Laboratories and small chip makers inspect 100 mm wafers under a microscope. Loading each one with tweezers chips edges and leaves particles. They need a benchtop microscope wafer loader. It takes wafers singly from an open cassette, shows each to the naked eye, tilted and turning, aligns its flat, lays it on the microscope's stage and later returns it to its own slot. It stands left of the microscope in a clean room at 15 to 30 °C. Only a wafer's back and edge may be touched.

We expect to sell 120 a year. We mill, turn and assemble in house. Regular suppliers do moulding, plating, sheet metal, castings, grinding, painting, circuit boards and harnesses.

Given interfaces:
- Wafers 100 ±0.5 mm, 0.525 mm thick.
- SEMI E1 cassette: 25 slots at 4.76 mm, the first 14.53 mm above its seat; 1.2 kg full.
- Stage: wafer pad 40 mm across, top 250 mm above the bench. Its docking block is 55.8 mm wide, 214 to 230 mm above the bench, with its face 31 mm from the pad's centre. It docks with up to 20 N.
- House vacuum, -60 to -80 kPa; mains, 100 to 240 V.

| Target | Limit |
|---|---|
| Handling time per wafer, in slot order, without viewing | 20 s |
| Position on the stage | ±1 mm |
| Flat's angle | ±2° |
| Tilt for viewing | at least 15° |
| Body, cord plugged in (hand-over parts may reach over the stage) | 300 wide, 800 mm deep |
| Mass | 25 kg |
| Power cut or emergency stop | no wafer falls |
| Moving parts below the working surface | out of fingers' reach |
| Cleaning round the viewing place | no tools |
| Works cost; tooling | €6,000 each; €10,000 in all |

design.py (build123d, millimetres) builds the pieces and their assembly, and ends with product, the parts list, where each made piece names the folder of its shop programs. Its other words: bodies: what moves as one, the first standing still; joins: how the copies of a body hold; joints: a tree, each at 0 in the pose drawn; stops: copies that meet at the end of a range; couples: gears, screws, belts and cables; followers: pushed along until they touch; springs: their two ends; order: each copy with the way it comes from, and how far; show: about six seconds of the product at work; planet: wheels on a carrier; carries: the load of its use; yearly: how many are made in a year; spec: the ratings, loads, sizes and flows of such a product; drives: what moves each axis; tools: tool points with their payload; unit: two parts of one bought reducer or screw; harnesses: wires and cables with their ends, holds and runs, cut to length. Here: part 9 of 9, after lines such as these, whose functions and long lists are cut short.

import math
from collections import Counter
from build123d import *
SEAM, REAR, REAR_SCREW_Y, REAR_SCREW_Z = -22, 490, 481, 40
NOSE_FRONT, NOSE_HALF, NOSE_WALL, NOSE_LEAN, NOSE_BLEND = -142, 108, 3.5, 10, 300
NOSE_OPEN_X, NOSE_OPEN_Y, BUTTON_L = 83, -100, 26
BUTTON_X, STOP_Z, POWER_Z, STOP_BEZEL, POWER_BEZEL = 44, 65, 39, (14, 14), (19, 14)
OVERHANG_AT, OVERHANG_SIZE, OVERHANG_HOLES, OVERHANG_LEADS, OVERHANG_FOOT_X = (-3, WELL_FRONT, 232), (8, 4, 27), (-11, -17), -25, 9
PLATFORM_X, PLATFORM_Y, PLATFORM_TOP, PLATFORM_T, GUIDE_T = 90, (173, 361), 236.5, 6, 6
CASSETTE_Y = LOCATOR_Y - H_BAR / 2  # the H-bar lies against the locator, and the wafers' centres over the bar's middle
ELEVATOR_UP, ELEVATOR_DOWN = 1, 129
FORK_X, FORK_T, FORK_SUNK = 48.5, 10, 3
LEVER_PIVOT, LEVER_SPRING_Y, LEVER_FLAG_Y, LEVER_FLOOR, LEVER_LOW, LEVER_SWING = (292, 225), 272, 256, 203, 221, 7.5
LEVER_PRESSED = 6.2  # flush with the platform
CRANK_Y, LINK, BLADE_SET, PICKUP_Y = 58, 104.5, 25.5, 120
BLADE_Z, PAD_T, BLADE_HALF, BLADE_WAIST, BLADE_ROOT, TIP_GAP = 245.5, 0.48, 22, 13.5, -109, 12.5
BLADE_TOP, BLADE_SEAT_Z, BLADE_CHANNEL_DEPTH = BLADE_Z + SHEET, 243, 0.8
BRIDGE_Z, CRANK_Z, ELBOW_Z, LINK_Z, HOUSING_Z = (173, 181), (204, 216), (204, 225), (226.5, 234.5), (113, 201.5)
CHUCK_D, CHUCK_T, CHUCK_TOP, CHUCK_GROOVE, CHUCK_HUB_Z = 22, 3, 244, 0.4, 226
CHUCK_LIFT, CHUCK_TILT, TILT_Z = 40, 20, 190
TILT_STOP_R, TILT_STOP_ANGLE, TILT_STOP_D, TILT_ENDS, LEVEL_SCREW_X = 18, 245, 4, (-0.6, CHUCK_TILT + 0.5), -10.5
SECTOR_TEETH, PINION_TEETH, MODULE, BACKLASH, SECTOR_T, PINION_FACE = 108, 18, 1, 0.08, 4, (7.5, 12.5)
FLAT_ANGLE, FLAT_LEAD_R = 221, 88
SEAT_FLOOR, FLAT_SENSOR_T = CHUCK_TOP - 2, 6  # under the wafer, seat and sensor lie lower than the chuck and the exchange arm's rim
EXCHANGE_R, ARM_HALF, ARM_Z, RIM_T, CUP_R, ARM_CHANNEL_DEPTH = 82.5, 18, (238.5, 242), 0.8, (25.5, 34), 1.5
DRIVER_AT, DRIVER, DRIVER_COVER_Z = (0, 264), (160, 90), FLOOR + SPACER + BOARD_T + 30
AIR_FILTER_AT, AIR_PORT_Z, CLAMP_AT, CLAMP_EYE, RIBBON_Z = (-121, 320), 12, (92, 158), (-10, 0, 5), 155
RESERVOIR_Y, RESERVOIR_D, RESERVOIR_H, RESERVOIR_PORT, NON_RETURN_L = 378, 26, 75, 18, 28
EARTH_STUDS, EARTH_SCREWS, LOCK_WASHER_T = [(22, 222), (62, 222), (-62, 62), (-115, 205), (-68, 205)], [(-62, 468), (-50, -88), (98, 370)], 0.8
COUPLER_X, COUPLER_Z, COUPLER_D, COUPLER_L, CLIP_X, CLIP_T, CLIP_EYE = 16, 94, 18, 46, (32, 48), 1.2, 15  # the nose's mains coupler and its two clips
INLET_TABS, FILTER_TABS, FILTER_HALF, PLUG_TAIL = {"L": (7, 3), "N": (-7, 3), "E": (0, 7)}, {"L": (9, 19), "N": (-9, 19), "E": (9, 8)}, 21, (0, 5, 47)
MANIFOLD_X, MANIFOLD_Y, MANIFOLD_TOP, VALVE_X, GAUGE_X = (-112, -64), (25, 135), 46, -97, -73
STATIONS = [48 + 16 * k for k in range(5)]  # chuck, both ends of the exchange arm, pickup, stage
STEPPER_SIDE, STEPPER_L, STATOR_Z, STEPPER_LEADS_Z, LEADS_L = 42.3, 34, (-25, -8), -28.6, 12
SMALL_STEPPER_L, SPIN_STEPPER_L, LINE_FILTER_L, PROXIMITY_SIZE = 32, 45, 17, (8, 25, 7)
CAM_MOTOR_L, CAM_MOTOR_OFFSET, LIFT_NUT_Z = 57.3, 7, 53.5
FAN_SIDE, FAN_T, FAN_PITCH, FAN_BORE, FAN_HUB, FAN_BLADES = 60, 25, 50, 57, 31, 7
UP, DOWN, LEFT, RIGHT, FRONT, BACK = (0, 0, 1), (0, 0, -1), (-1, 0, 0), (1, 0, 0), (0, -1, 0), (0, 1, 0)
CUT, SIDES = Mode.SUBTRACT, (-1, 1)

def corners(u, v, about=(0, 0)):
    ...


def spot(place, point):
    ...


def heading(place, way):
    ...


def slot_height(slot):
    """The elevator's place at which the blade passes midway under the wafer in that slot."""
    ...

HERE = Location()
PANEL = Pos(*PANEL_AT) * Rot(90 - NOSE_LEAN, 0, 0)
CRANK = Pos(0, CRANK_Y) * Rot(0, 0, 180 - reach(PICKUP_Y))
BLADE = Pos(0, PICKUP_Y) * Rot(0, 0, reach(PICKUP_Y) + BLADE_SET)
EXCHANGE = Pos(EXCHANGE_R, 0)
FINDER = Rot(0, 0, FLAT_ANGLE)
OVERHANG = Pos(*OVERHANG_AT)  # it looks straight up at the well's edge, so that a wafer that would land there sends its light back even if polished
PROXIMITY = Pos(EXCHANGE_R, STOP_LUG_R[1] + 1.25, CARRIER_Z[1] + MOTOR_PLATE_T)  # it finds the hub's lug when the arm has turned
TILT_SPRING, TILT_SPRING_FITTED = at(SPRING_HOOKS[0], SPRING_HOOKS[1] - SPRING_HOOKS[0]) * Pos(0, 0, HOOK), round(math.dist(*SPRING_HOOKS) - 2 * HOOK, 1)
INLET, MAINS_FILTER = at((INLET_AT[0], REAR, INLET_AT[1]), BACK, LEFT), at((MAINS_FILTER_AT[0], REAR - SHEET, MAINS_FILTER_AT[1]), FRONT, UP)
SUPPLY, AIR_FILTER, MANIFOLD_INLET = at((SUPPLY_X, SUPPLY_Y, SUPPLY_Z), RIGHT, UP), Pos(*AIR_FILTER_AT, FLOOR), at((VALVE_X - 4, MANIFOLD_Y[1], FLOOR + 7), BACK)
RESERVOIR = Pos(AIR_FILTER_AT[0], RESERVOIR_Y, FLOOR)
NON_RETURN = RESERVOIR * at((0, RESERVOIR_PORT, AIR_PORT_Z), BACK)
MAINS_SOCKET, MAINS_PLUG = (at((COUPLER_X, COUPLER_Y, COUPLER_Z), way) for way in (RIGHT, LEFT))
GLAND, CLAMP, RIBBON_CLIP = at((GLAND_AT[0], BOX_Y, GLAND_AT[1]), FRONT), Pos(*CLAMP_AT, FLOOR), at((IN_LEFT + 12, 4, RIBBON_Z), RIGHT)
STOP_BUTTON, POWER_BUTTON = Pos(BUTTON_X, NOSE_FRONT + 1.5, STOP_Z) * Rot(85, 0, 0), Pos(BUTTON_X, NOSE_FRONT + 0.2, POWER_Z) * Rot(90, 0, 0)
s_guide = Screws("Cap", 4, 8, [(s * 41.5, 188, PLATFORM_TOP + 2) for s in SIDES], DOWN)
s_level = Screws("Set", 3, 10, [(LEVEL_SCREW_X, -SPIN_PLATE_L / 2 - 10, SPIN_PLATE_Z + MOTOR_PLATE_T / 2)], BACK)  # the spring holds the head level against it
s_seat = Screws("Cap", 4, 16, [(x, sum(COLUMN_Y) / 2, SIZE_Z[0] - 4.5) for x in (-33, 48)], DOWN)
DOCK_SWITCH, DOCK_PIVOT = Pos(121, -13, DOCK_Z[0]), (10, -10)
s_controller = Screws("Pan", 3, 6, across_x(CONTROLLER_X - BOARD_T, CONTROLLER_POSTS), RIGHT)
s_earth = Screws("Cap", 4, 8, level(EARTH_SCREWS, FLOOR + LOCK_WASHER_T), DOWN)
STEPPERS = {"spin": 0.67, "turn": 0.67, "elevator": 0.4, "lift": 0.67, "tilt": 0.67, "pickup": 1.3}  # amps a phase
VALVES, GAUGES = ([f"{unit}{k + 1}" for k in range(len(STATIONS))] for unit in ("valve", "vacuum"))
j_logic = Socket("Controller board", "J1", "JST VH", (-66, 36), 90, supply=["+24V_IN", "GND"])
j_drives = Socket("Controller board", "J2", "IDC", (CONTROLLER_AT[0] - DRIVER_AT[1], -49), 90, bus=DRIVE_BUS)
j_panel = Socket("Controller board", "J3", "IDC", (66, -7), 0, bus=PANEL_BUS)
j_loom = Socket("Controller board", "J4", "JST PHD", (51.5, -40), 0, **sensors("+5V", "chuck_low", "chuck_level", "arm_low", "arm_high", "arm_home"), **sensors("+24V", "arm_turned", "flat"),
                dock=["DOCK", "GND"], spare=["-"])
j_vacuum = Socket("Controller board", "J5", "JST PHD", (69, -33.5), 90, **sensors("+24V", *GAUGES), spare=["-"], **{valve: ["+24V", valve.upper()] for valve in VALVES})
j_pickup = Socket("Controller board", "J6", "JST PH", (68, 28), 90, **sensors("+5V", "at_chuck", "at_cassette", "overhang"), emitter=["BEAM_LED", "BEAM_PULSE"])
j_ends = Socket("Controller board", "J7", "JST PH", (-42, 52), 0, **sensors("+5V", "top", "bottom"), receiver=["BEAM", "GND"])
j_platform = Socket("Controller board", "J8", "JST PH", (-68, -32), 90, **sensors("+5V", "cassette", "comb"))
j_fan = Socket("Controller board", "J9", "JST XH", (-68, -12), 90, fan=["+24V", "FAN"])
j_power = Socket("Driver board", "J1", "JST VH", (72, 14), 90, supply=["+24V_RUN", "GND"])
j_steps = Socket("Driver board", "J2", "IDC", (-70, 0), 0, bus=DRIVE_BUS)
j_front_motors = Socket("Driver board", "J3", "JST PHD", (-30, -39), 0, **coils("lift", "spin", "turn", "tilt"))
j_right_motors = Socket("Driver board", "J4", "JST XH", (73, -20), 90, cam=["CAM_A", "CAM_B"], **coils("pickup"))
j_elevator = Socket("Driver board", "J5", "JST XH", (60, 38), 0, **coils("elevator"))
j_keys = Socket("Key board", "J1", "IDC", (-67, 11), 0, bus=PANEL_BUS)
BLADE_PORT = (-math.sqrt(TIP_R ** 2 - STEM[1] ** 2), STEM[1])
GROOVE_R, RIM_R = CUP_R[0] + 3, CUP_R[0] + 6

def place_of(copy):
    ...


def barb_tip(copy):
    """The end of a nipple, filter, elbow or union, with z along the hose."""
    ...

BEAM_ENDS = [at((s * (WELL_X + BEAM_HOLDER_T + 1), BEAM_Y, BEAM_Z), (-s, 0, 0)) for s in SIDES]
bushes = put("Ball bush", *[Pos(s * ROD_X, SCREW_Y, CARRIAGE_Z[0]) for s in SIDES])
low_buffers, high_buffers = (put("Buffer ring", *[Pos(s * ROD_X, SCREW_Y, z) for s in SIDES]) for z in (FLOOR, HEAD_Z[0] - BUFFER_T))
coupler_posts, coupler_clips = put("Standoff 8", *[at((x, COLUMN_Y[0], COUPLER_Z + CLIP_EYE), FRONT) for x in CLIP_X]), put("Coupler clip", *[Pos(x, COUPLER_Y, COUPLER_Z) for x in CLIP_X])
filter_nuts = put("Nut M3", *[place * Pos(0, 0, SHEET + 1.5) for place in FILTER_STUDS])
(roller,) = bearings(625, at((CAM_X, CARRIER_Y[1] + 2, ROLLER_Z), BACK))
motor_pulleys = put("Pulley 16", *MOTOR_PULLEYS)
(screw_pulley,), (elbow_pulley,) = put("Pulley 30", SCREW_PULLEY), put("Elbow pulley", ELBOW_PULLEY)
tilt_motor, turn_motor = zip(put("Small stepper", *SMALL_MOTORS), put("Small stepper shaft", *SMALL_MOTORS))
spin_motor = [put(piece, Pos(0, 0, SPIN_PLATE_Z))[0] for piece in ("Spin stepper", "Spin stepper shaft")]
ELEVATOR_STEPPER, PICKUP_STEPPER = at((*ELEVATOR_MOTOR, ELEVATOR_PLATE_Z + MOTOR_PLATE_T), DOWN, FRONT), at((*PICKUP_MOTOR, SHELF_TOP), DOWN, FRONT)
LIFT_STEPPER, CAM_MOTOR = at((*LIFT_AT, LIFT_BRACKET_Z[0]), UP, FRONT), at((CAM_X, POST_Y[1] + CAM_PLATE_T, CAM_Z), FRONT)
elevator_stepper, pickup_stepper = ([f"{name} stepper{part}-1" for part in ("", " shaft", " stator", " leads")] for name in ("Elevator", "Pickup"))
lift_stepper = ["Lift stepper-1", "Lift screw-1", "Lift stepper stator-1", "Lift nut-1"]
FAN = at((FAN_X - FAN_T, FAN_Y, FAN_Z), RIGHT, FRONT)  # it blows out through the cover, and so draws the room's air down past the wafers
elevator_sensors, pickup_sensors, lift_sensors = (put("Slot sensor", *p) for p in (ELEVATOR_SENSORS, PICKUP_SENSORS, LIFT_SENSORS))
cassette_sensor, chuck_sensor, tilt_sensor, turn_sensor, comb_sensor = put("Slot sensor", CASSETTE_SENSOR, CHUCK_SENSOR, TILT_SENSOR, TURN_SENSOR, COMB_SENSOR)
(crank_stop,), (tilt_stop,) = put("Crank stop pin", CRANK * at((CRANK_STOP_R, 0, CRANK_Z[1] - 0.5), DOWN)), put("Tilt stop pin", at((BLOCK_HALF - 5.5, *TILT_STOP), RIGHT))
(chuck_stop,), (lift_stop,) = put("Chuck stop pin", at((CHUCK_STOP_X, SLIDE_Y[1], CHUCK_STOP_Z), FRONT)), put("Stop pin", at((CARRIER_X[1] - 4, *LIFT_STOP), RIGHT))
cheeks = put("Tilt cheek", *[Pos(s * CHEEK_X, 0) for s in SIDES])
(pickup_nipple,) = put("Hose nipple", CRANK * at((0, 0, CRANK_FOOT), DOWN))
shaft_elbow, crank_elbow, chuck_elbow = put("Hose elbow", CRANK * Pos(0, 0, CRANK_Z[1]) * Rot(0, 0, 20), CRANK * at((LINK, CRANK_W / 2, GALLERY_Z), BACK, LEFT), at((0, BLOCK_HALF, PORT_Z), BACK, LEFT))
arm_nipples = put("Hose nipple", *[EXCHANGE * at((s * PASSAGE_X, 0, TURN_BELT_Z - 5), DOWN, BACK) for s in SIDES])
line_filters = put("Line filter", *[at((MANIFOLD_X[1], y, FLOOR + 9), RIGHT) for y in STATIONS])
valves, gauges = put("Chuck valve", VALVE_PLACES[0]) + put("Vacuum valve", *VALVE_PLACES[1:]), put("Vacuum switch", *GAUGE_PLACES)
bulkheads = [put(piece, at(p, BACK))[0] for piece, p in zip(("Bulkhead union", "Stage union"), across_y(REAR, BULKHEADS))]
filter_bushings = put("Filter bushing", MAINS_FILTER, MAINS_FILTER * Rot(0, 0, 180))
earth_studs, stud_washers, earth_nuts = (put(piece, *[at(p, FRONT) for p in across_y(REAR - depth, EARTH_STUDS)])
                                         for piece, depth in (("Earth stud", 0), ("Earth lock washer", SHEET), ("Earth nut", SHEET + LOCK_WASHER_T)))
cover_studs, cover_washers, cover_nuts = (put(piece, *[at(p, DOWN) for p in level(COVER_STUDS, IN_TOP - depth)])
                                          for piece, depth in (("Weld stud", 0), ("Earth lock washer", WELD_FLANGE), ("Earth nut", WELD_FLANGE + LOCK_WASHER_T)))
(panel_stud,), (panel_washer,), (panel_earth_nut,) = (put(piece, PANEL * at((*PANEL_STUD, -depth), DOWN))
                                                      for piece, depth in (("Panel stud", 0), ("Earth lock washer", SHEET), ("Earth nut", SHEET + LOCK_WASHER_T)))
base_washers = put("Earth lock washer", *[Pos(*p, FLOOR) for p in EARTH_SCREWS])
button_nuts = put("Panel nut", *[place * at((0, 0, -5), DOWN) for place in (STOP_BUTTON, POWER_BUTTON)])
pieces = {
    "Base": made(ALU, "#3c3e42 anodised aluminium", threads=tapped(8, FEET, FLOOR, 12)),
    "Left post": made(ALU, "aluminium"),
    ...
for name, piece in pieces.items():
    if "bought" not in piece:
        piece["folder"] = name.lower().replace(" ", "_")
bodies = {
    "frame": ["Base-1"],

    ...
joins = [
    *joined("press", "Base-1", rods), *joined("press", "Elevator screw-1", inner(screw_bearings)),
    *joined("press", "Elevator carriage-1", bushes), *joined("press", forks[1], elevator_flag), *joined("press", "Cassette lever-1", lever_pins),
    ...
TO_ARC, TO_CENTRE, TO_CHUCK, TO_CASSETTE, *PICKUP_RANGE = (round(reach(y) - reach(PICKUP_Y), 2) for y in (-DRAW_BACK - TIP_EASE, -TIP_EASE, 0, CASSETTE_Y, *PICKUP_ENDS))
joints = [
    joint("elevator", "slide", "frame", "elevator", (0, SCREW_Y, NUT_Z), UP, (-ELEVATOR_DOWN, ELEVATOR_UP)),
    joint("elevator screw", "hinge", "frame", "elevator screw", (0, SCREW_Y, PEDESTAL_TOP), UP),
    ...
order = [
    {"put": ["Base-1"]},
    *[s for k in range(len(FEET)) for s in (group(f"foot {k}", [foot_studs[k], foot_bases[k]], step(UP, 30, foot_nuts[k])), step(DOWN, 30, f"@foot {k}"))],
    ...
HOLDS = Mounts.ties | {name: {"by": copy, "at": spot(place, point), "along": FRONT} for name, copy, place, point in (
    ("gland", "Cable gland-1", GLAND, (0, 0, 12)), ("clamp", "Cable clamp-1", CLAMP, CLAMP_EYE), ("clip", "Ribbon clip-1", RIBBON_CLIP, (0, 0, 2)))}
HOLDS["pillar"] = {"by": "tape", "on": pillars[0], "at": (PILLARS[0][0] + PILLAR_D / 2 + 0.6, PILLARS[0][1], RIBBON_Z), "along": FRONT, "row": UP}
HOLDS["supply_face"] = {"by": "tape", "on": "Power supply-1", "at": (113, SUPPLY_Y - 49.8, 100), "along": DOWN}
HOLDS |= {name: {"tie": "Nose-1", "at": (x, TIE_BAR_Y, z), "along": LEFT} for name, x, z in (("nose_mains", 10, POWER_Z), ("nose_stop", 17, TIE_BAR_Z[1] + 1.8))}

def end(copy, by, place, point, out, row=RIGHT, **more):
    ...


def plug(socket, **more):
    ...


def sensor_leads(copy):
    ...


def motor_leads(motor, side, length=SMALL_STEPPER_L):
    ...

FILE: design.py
def stepper_leads(motor, place):
    return end(motor[3], "lead", place, (0, -STEPPER_SIDE / 2 - LEADS_L, STEPPER_LEADS_Z), FRONT)


def tabs(copy, place, points, out):
    pins = {name: spot(place, point) for name, point in points.items()}
    return end(copy, "spade 4.8", place, tuple(sum(map(Vector, points.values()), Vector()) / len(points)), out, pins=pins)


def inlet_tabs(poles):
    return tabs("Mains inlet-1", INLET, {pole: (*INLET_TABS[pole], -24) for pole in poles}, DOWN)


def filter_tabs(copy, side, poles):
    return tabs(copy, MAINS_FILTER, {pole: (FILTER_TABS[pole][0], side * FILTER_HALF, FILTER_TABS[pole][1]) for pole in poles}, (0, side, 0))


def supply_terminals(middle):
    return end("Power supply-1", "ferrule", SUPPLY, (47.5, middle, 24), RIGHT, BACK, pitch=9.5)


def earth_ring(copy, washer, out):
    return end(copy, "ring M4", HERE, spot(place_of(washer), (0, 0, LOCK_WASHER_T)), out, heading(place_of(washer), UP))


def jacket_end(point):
    return {"by": "strip", "at": point, "along": FRONT}


def inline(series, point, out, **more):
    """One half of a plug pair between the nose and the frame."""
    return {"by": series, "at": point, "out": out, "row": BACK, **more}


def coupler(copy, on, place):
    """One half of the nose's mains coupler. The live side has the socket, and like pins meet."""
    return end(on, "M12 power 4", place, (0, 0, COUPLER_L), UP, drawn=copy)

def barb(copy):
    return end(copy, "fitting", barb_tip(copy), (0, 0, 0), UP)


def braided(*via):
    return {"via": list(via), "cover": "braid"}


def sleeved(*via):
    return {"via": list(via), "cover": "sleeve"}


def dressed(*via):
    return {"via": list(via), "dressed": True}


def harness(name, ends, runs, breakouts=None, **lines):
    """Laid just before the covers go on, unless it names another step."""
    stops = [stop for run in runs for stop in (run["via"] if isinstance(run, dict) else run) if isinstance(stop, str)]
    holds = {stop: HOLDS[stop] for stop in stops if stop in HOLDS} | {stop: {"at": point, "along": along} for stop, (point, along) in (breakouts or {}).items()}
    return {"name": name, "after": s_seat.copies[0], "ends": ends, "holds": holds, "runs": runs, **lines}


def unit_wires(unit, nets):
    """Pin, wire and amps for each of a unit's nets."""
    if unit in STEPPERS:
        pins = (1, 3, 4, 6) if unit == "lift" else (1, 2, 3, 4)
        return [(pin, f"AWG26 flex {colour}", STEPPERS[unit]) for pin, colour in zip(pins, ("red", "white", "orange", "grey"))]
    if len(nets) == 3:
        return [(k + 1, f"AWG28 flex {colour}", 0.03) for k, colour in enumerate(("brown", "black", "blue"))]
    return [(k + 1, f"AWG26 {colour}", 0.3 if unit == "cam" else 0.1) for k, colour in enumerate(("red", "white"))]


def loom(name, sockets, units, runs, breakouts=None):
    """The wires between sockets of the boards and the units on them."""
    wires = []
    for plug_name, socket in sockets.items():
        contacts = [(net, unit, *wire) for unit, nets in socket.units.items() for net, wire in zip(nets, unit_wires(unit, nets))]
        wires += [[net, f"{plug_name}.{k + 1}", f"{unit}.{pin}", wire, amps] for k, (net, unit, pin, wire, amps) in enumerate(contacts) if unit in units]
    return harness(name, {plug_name: plug(socket) for plug_name, socket in sockets.items()} | units, runs, breakouts, wires=wires)


def line(name, kind, first, last, *via, **more):
    """One ribbon or hose."""
    return harness(name, {"a": first, "b": last}, [["a", *via, "b"]], cables=[{"kind": kind, "from": "a", "to": "b", **more}])


def ribbon(name, first, last, exits, *via):
    cores = [[net, str(k + 1), str(k + 1), "grey", 0.15] for k, net in enumerate(first.nets)]
    return line(name, f"ribbon {len(cores)}-way", plug(first, exit=exits[0]), plug(last, exit=exits[1]), *via, cores=cores)


def earth_wire(name, first, last, *via, pin=1):
    return harness(name, {"a": first, "b": last}, [["a", *via, "b"]], wires=[["PE", "a.1", f"b.{pin}", EARTH]])


def hose(name, first, last, *via):
    return line(name, "black PU hose 3.2x2", barb(first), barb(last), *via, d=3.2)


MAINS_AMPS = 1.5
LIVE, NEUTRAL, EARTH = (f"0.75 mm2 {colour}" for colour in ("brown", "blue", "green-yellow"))
SWITCH_CORES = [("L_FILTERED", "load.L", "brown"), ("L_ON", "supply.1", "black"), ("N_FILTERED", "load.N", "blue"), ("N_ON", "supply.2", "grey")]
STOP_PAIR = (28, -88, 72)


def switch_cable(first, last):
    return [{"kind": "4x0.75 cable", "from": first, "to": last, "cores": [[net, str(k + 1), str(k + 1), colour, MAINS_AMPS] for k, (net, _, colour) in enumerate(SWITCH_CORES)]}]


harnesses = [
    line("Mains cord", "3x1.5 cable", end("Mains inlet-1", "C13", INLET, PLUG_TAIL, UP, drawn="Cord plug-1"), {"by": "open", "at": (490, 158, 3.6), "out": (-0.6, 0.8, 0)},
         830, (0, 585, 120), (60, 580, 4), (200, 490, 4), (451, 208, 4), amps=MAINS_AMPS) | {"after": "Cord plug-1"},
    harness("Inlet to filter", {"inlet": inlet_tabs("LN"), "line": filter_tabs(filter_bushings[0], 1, "LN")}, [sleeved("inlet", 66, (6, 442, 190), (16, 462, 190), "line")],
            wires=[["L", "inlet.L", "line.L", LIVE, MAINS_AMPS], ["N", "inlet.N", "line.N", NEUTRAL, MAINS_AMPS]], after=filter_nuts[0]),
    harness("Power button", {
        "load": filter_tabs(filter_bushings[1], -1, "LN"), "supply": supply_terminals(-28.75), "rear": jacket_end(spot(GLAND, (0, 0, -12))),
        "nose": coupler("Mains socket-1", coupler_clips[1], MAINS_SOCKET),
    }, [
        sleeved("load", 44, (107, 464, 200), "rear"), sleeved("supply", 70, (113, 461, 195), "rear"),
        ["rear", 24, "gland", 142, (109, 362, 185), "riser", 104, (110, 349, 52), "mains1", 97, "mains2", 97, "mains3", 106.5, (116.5, 90, 37), (100, 66, 37), "mains4", 55.5, "mains5"],
        ["mains5", 115, (88, -62, 42), (92, -74, 72), "nose"],
    ], cables=switch_cable("rear", "nose"), wires=[[net, pin, f"rear.{k + 1}", f"0.75 mm2 {colour}", MAINS_AMPS] for k, (net, pin, colour) in enumerate(SWITCH_CORES)]),
    # The nose is soldered on the bench. Its leads lie in loops that let it come off by 100 before they are unplugged
    harness("Nose mains", {
        "switch": end("Power button-1", "solder", POWER_BUTTON, (0, 0, -BUTTON_L), DOWN, pins={str(k + 1): spot(POWER_BUTTON, (*p, -BUTTON_L)) for k, p in enumerate(corners(5, 5))}),
        "frame": coupler("Mains plug-1", "Mains socket-1", MAINS_PLUG),
    }, [["switch", 63, (BUTTON_X, -99, POWER_Z), "nose_mains", 165, (-40, -78, 44), (-66, -76, 70), "frame"]], cables=switch_cable("frame", "switch"), after=button_nuts[1]),
    harness("Nose stop", {"stop": end("Emergency button-1", "solder", STOP_BUTTON, (0, 0, -BUTTON_L), DOWN, pitch=6), "frame": inline("Micro-Fit 2x1", STOP_PAIR, LEFT, mates="24 V.stop")},
            [["stop", 55, (38, -86, 59), "nose_stop", 70, (-8, -84, 68), "frame"]], after=button_nuts[1],
            wires=[["+24V_IN", "frame.1", "stop.1", "AWG20 red", 3], ["+24V_RUN", "stop.2", "frame.2", "AWG20 orange", 3]]),
    earth_wire("Main earth", earth_ring(earth_studs[0], stud_washers[0], LEFT), inlet_tabs("E"), 105, (-12, 465, 222), (-10, 441, 210), pin="E"),
    harness("Supply earth", {"stud": earth_ring(earth_studs[1], stud_washers[1], RIGHT), "filter": filter_tabs("Mains filter-1", -1, "E"), "supply": supply_terminals(-14.5)},
            [["stud", 62, (105, 484, 212), "filter"], ["stud", 118, (92, 462, 224), (94, 444, 195), "supply"]], wires=[["PE", "stud.1", "filter.E", EARTH], ["PE", "stud.1", "supply.1", EARTH]]),
    earth_wire("Base earth", earth_ring(earth_studs[2], stud_washers[2], DOWN), earth_ring(s_earth.copies[0], base_washers[0], FRONT), 75, (-62, 448, 44)),
    earth_wire("Left cover earth", earth_ring(earth_studs[3], stud_washers[3], DOWN), earth_ring(cover_studs[0], cover_washers[0], FRONT), 150, (-118, 465, 165), (-116, 432, 205)),
    earth_wire("Right cover earth", earth_ring(earth_studs[4], stud_washers[4], DOWN), earth_ring(cover_studs[1], cover_washers[1], RIGHT), 140, (-58, 470, 165), (-46, 458, 205)),
    earth_wire("Panel earth", earth_ring(s_earth.copies[1], base_washers[1], RIGHT), earth_ring(panel_stud, panel_washer, heading(PANEL, FRONT)),
               210, (-22, -100, 36), (-60, -108, 48), (-72, -122, 54), (-36, -130, 56)) | {"after": panel_earth_nut},
    harness("24 V", {
        "supply": supply_terminals(16), "stop": inline("Micro-Fit 2x1", STOP_PAIR, RIGHT, mates="Nose stop.frame"), "logic": plug(j_logic), "drives": plug(j_power),
        "earth": earth_ring(s_earth.copies[2], base_washers[2], RIGHT),
    }, [
        braided("supply", 48, (108, 406, 180), "top"), ["top", 75, (90, 374, 212), "logic1", 125, "logic2", 105, (-110, 374, 222), (-130, 358, 203), "logic"],
        ["top", 102, (111, 371, 168), "supply_face", 78, (117, 371, 50), "earth"], braided("top", 56, "low1", 80, (101, 305, 155), "low2"), ["low2", 95, (103, 293, 68), (88, 279, 58), "drives"],
        braided("low2", 138, (103, 292, 52), "low3", 68, "clamp", 75, "stop1", 116, (70, 28, 37), "stop2", 115, (70, -72, 40), (66, -90, 62), "stop"),
    ], {"top": ((99, 388, 185), FRONT)}, wires=[
        ["GND", "supply.1", "logic.2", "AWG20 black", 0.7], ["GND", "supply.2", "drives.2", "AWG20 black", 3], ["GND>PE", "supply.1", "earth.1", EARTH],
        ["+24V_IN", "supply.3", "logic.1", "AWG20 red", 0.7], ["+24V_IN", "supply.4", "stop.1", "AWG20 red", 3], ["+24V_RUN", "stop.2", "drives.1", "AWG20 orange", 3],
    ]),
    loom("Chuck and exchange arm", {"controller": j_loom, "driver": j_front_motors}, {
        "chuck_low": sensor_leads(chuck_sensor), "chuck_level": sensor_leads(tilt_sensor), "arm_home": sensor_leads(turn_sensor),
        "arm_low": sensor_leads(lift_sensors[0]), "arm_high": sensor_leads(lift_sensors[1]), "arm_turned": end("Proximity switch-1", "lead", PROXIMITY, (0, PROXIMITY_SIZE[1], 3.5), BACK),
        "flat": end("Flat sensor-1", "lead", FINDER, (FLAT_LEAD_R, 0, SEAT_FLOOR - FLAT_SENSOR_T), DOWN), "dock": end("Dock switch-1", "solder", DOCK_SWITCH, (-8, -8, 5), LEFT, BACK, pitch=6),
        "lift": end("Lift stepper-1", "JST PH 6", LIFT_STEPPER, (0, -STEPPER_SIDE / 2, STEPPER_LEADS_Z), FRONT),
        "tilt": motor_leads(tilt_motor, 0), "spin": motor_leads(spin_motor, 180, SPIN_STEPPER_L), "turn": motor_leads(turn_motor, 180),
    }, [
        ["arm_turned", 105, (76, 51, 208), (63, 36, 198), (62, -4, 195), "carrier"],
        ["arm_home", 50, (60, -22, 203), "carrier"], ["turn", 65, (72, -32, 190), (62, -19, 193), "carrier"], braided("carrier", 180, (62, -20, 125), (82, -42, 95), (74, -60, 58), "loom1"),
        ["arm_low", 42, (106, -26.5, 196), "post1"], ["arm_high", 72, (105, -26, 224), "post1"], ["dock", 58, (102, -28, 216), "post1"], ["post1", 46.5, "post2", 130, (95, -55, 75), "loom1"],
        ["chuck_low", 60, (40, -49, 150), (28, -61, 154), "column"], ["flat", 145, (-55, -60, 212), (5, -61, 170), "column"], ["column", 125, (8, -64, 60), "loom2"],
        dressed("chuck_level", 87, (-16, -24.2, 168), (-11, -25, 173), (-3, -25, 173), (2, -25, 168), (2, -25, 124), "slide"), ["slide", 66, (-8, -20, 95), (-22, -12, 100), "ear"],
        ["spin", 110, (-26, 8, 66), (-16, -6, 72), (-20, 2, 100), "ear"], ["tilt", 85, (-60, 24, 115), (-28, 18, 104), "ear"],
        braided("ear", 140, (-90, -4, 70), "chuck_foot"), ["lift", 100, (-20, -25, 35), "loom3"], ["chuck_foot", 80, (-28, -24, 36), (-45, -38, 36), "loom3"],
        braided("loom1", 70, "loom2", 65, "loom3", 105, (-108, -10, 37), "loom4", 76, "loom5", 70, (-112, 132, 54), "fork"),
        ["fork", 70, (-88, 184, 46), "loom6", 60, (-34, 210, 56), "driver"], ["fork", 110, (-114, 200, 78), (-128, 228, 104), "controller"],
    ], {"fork": ((-103, 165, 58), BACK)}),
    loom("Pickup and cam motors", {"driver": j_right_motors}, {
        "pickup": stepper_leads(pickup_stepper, PICKUP_STEPPER),
        "cam": end("Cam motor-1", "solder", CAM_MOTOR, (0, 1.5 - CAM_MOTOR_OFFSET, -CAM_MOTOR_L - 4), BACK, pitch=22),
    }, [
        ["driver", 102, (88, 246, 54), (103, 243, 70), "hatch", 108, (104, 187, 108), (109, 179, 150), "bridge_right"],
        ["bridge_right", 55, (106, 134, 150), "pickup"], ["bridge_right", 65, (88, 122, 166), "cam"],
    ]),
    loom("Elevator motor", {"driver": j_elevator}, {"elevator": stepper_leads(elevator_stepper, ELEVATOR_STEPPER)},
         [["driver", 111, (66, 320, 59), (77, 366, 54), "upright_low", 95, (74, 432, 64), "elevator"]]) | {"after": s_controller.copies[0]},
    loom("Platform", {"controller": j_platform}, {"cassette": sensor_leads(cassette_sensor), "comb": sensor_leads(comb_sensor)}, [
        ["cassette", 87, (-18, 236, 206), (-44, 252, 207), "fork1", 110, (-FORK_X, 313, 202), (-FORK_X, 355, 172), "fork2", 68, (-FORK_X, 424, 169), "fork3"], ["comb", 70, (-51, 396, 170), (-FORK_X, 424, 170), "fork3"],
        braided("fork3", 152, (-72, 429.5, 220), (-96, 429, 185), "loop_foot"), ["loop_foot", 125, (-93, 410, 106), (-122, 368, 122), "controller"],
    ]) | {"after": s_guide.copies[0]},
    loom("Elevator ends and beam", {"controller": j_ends}, {
        "top": sensor_leads(elevator_sensors[0]), "bottom": sensor_leads(elevator_sensors[1]), "receiver": end("Beam receiver-1", "solder", BEAM_ENDS[1], (0, 0, -4), DOWN, pitch=2.54),
    }, [
        ["bottom", 115, (65, 386, 100), (72, 381, 115), (80, 392, 140), "upright_high", 80, (80, 418, 215), "ends1"], ["top", 45, (64, 419, 219), "ends1"],
        ["receiver", 60, (116, 195, 224), "beam1", 116, "beam2", 120, (98, 405, 228), "ends1"], ["ends1", 113, "ends2", 145, (-100, 405, 230), (-126, 345, 220), "controller"],
    ]),
    loom("Pickup sensors", {"controller": j_pickup}, {
        "at_chuck": sensor_leads(pickup_sensors[0]), "at_cassette": sensor_leads(pickup_sensors[1]),
        "overhang": end("Overhang sensor-1", "lead", OVERHANG, (0, -OVERHANG_SIZE[1] / 2, OVERHANG_LEADS), FRONT), "emitter": end("Beam emitter-1", "solder", BEAM_ENDS[0], (0, 0, -4), DOWN, pitch=2.54),
    }, [
        sleeved("at_chuck", 105, (-60, 78, 183), (-85, 100, 167), "bridge_left"), sleeved("at_cassette", 100, (-48, 98, 183), (-85, 106, 167), "bridge_left"),
        sleeved("overhang", 70, (-7, 156, 198), (-15, 154, 180), "bridge_rear", 100, (-84, 116, 165), "bridge_left"),
        ["bridge_left", 105, (-106, 172, 167), (-122, 205, 184), "controller"], ["controller", 75, (-126, 200, 210), "emitter"],
    ]),
    loom("Valves", {"controller": j_vacuum}, {
        **{unit: end(copy, "lead", place_of(copy), (0, 0, 36), UP) for unit, copy in zip(VALVES, valves)},
        **{unit: end(copy, "lead", place_of(copy), (0, 0, 25), UP) for unit, copy in zip(GAUGES, gauges)},
    }, [
        *[[unit, length, f"station{k + 1}"] for units, length in ((VALVES, 35), (GAUGES, 46)) for k, unit in enumerate(units)],
        *[[f"station{k}", 16.5, f"station{k + 1}"] for k in range(1, len(STATIONS))], ["station5", 115, (-102, 165, 112), (-128, 202, 126), "controller"],
    ], {f"station{k + 1}": ((-88, y + 18, 104), BACK) for k, y in enumerate(STATIONS)}),
    loom("Fan", {"controller": j_fan}, {"fan": end("Fan leads-1", "lead", FAN, (0, -FAN_SIDE / 2 - LEADS_L, 0.6), FRONT)}, [["fan", 125, (-127, 430, 155), (-126, 370, 152), "controller"]]),
    ribbon("Drive ribbon", j_drives, j_steps, (DOWN, LEFT), 95, (-108, DRIVER_AT[1], 62)),
    # Beyond the clip, the ribbon has the slack that lets the nose come off
    ribbon("Panel ribbon", j_panel, j_keys, (FRONT, RIGHT), 65, "pillar", 149, "clip", 165, (-105, -42, RIBBON_Z), (-68, -64, RIBBON_Z), (-54, -84, RIBBON_Z)),
    line("Vacuum inlet", "black PU hose 6x4", end(bulkheads[0], "fitting", place_of(bulkheads[0]), (0, 0, -20), DOWN), end("Non-return valve-1", "fitting", NON_RETURN, (0, 0, NON_RETURN_L), UP), 47, d=6),
    line("Reservoir hose", "black PU hose 6x4", end("Vacuum reservoir-1", "fitting", RESERVOIR, (0, -RESERVOIR_PORT, AIR_PORT_Z), FRONT), end("Vacuum filter-1", "fitting", AIR_FILTER, (0, 12, AIR_PORT_Z), BACK), 28, d=6),
    line("Vacuum main", "black PU hose 6x4", end("Vacuum filter-1", "fitting", AIR_FILTER, (0, -12, AIR_PORT_Z), FRONT), end("Push-in fitting-1", "fitting", MANIFOLD_INLET, (0, 0, 17), UP), 86, "tube", 79, d=6),
    hose("Chuck hose", line_filters[0], chuck_elbow, 65, (-24, 33, 36), "chuck_hose", 225, (-92, 18, 105)),
    hose("Left arm hose", line_filters[1], arm_nipples[0], 220, (10, 62, 34), (62, 40, 45), (76, 6, 85)),
    hose("Right arm hose", line_filters[2], arm_nipples[1], 235, (15, 80, 34), (70, 50, 50), (83, 8, 90)),
    hose("Pickup hose", line_filters[3], pickup_nipple, 105, (-10, 90, 42), (0, 66, 62)),
    hose("Crank hose", shaft_elbow, crank_elbow, 93.5, spot(CRANK, (LINK / 2, 15, CRANK_Z[1] + 2))),
    hose("Stage hose", line_filters[4], bulkheads[1], 80, (-36, 138, 36), "stage1", 74, (-98, 180, 38), "stage2", 85, "stage3", 98, (-100, 360, 38), "stage4", 72),
]


def drive(name, motor, rated, peak, speed):
    return {"joint": name, "by": list(motor[:2]), "rated": rated, "peak": peak, "speed": speed, "brake": False}


def suction(barb, port):
    return {"of": "vacuum", "bar": 0.8, "in": list(port), "out": list(spot(barb_tip(barb), (0, 0, -1))), "bore": 0.5}


product = {
    "name": "microscope wafer loader",
    "yearly": 120,
    "pieces": pieces,
    "bodies": bodies,
    "joins": joins,
    "joints": joints,
    "stops": [
        {"joint": "elevator", "at": ELEVATOR_UP, "between": ["Elevator carriage-1", high_buffers[0]]},
        {"joint": "elevator", "at": -ELEVATOR_DOWN, "between": [bushes[0], low_buffers[0]]},
        *[{"joint": "chuck lift", "at": end, "between": [chuck_stop, "Chuck column-1"]} for end in (0, CHUCK_LIFT)],
        *[{"joint": "pickup", "at": end, "between": [crank_stop, "Bridge-1"]} for end in PICKUP_RANGE],
        {"joint": "chuck tilt", "at": 0, "between": ["Spin motor plate-1", s_level.copies[0]]},
        {"joint": "chuck tilt", "at": TILT_ENDS[1], "between": [tilt_stop, cheeks[1]]},
        {"joint": "cassette lever", "at": 0, "between": ["Cassette lever-1", "Platform-1"]},
        {"joint": "cassette lever", "at": LEVER_SWING, "between": ["Cassette lever-1", "Lever bracket-1"]},
    ],
    "couples": [
        {"follows": "elevator screw", "drive": "elevator", "ratio": -180, "between": ["Elevator screw-1", "Elevator nut-1"], "unit": True},
        {"follows": "elevator motor", "drive": "elevator screw", "between": [motor_pulleys[0], screw_pulley], "belt": "Elevator belt-1"},
        {"follows": "pickup motor", "drive": "pickup", "between": [motor_pulleys[1], "Crank pulley-1"], "belt": "Pickup belt-1"},
        {"follows": "pickup elbow", "drive": "pickup", "ratio": 2, "between": [elbow_pulley, "Sun pulley-1"], "belt": "Link belt-1", "planet": True},
        {"follows": "lift screw", "drive": "chuck lift", "ratio": -180, "between": ["Lift screw-1", "Lift nut-1"], "unit": True},
        {"follows": "tilt motor", "drive": "chuck tilt", "ratio": -SECTOR_TEETH / PINION_TEETH, "between": ["Tilt pinion-1", "Tilt sector-1"]},
        {"follows": "turn motor", "drive": "exchange turn", "between": [motor_pulleys[2], "Turn pulley-1"], "belt": "Turn belt-1"},
    ],
    "followers": [{"joint": "exchange lift", "between": [roller[1], "Lift cam-1"], "toward": -1}],
    "springs": [
        {"copy": "Lever spring-1", "from": ["elevator", [0, LEVER_SPRING_Y, LEVER_FLOOR - 2]], "to": ["cassette lever", [0, LEVER_SPRING_Y, LEVER_LOW + 2]]},
        {"copy": "Tilt spring-1", "from": ["chuck slide", list(TILT_SPRING.position)], "to": ["chuck head", list(spot(TILT_SPRING, (0, 0, TILT_SPRING_FITTED)))]},
    ],
    # Rated is half a stepper's holding torque at its set current, peak the whole of it; lead screws count with 30 % efficiency.
    # The motors of the lead screws take 1.3 A, but are set to 0.4 and 0.67 A: ample for loads of 30 and 8 N, and never over 140 N.
    "drives": [
        drive("elevator", elevator_stepper, 70, 140, 16),
        drive("pickup", pickup_stepper, 0.45, 0.9, 75),
        drive("chuck lift", lift_stepper, 60, 120, 30),
        drive("chuck tilt", tilt_motor, 0.17, 0.34, 40),
        drive("chuck spin", spin_motor, 0.047, 0.095, 360),
        drive("lift cam", ["Cam motor-1", "Cam motor shaft-1"], 0.7, 2, 210),
        drive("exchange turn", turn_motor, 0.11, 0.22, 150),
    ],
    "tools": [
        {"on": "Platform-1", "at": [0, CASSETTE_Y, PLATFORM_TOP], "payload_kg": 1.2},
        {"on": "Pickup pad-1", "at": [0, PICKUP_Y, BLADE_TOP + PAD_T], "payload_kg": 0.03},
        {"on": "Chuck-1", "at": [0, 0, CHUCK_TOP], "payload_kg": 0.03},
        {"on": "Exchange arm-1", "at": [2 * EXCHANGE_R, 0, ARM_Z[1] + RIM_T], "payload_kg": 0.03},
    ],
    "carries": [{"on": ["Platform-1"], "newtons": 12}],
    "order": order,
    "harnesses": harnesses,
    # The blade stays over the chuck: the chuck rises through its tip and sets the wafer back, and the exchange arm lifts it off the blade.
    "show": [
        {"move": {"elevator": slot_height(4), "cassette lever": LEVER_PRESSED}, "seconds": 1.1},
        {"move": {"pickup": TO_CASSETTE}, "seconds": 0.8},
        {"move": {"elevator": slot_height(4) - 2}, "seconds": 0.2},
        {"move": {"pickup": TO_ARC}, "seconds": 1.2},
        {"move": {"pickup": TO_CENTRE}, "seconds": 0.1},
        {"move": {"chuck lift": CHUCK_LIFT}, "seconds": 1.4},
        {"move": {"chuck tilt": CHUCK_TILT, "chuck spin": 180, "pickup": TO_CHUCK}, "seconds": 0.6},
        {"move": {"chuck tilt": 0, "chuck spin": 360}, "seconds": 0.6},
        {"move": {"chuck lift": 0, "elevator": slot_height(8)}, "seconds": 1.4},
        {"move": {"lift cam": 180}, "seconds": 0.9},
        {"move": {"exchange turn": 180}, "seconds": 1.2},
        {"move": {"lift cam": 0}, "seconds": 0.9},
    ],
    "spec": {
        "size": [REAR - NOSE_FRONT + PLUG_TAIL[2], 328, 257],
        "grams": 20000,
        "volts": 230, "watts": 80, "wafer": 100, "rpm": 60,
        "flows": [
            suction(crank_elbow, spot(BLADE, (*BLADE_PORT, BLADE_TOP - 0.3))),
            suction(pickup_nipple, spot(barb_tip(shaft_elbow), (0, 0, -1))),
            suction(chuck_elbow, (0, 0, CHUCK_TOP - 1)),
            *[suction(arm_nipples[k], spot(EXCHANGE, (s * (EXCHANGE_R - GROOVE_R), 0, ARM_Z[1] - 0.5))) for k, s in enumerate(SIDES)],
            suction(line_filters[0], (VALVE_X + 4, STATIONS[0], MANIFOLD_TOP - 1)),
            {"of": "vacuum", "bar": 0.8, "in": [VALVE_X - 4, STATIONS[0], MANIFOLD_TOP - 1], "out": list(spot(MANIFOLD_INLET, (0, 0, 2))), "bore": 1.5},
        ],
        "mates": [["Chuck-1", "wafer chuck 100", [0, 0, CHUCK_TOP], UP], ["Size plate-1", "centring arc, radius 50.4", [0, 0, BLADE_TOP + PAD_T], UP],
                  ["Platform-1", "cassette H-bar seat", [0, CASSETTE_Y, PLATFORM_TOP], UP]],
    },
}
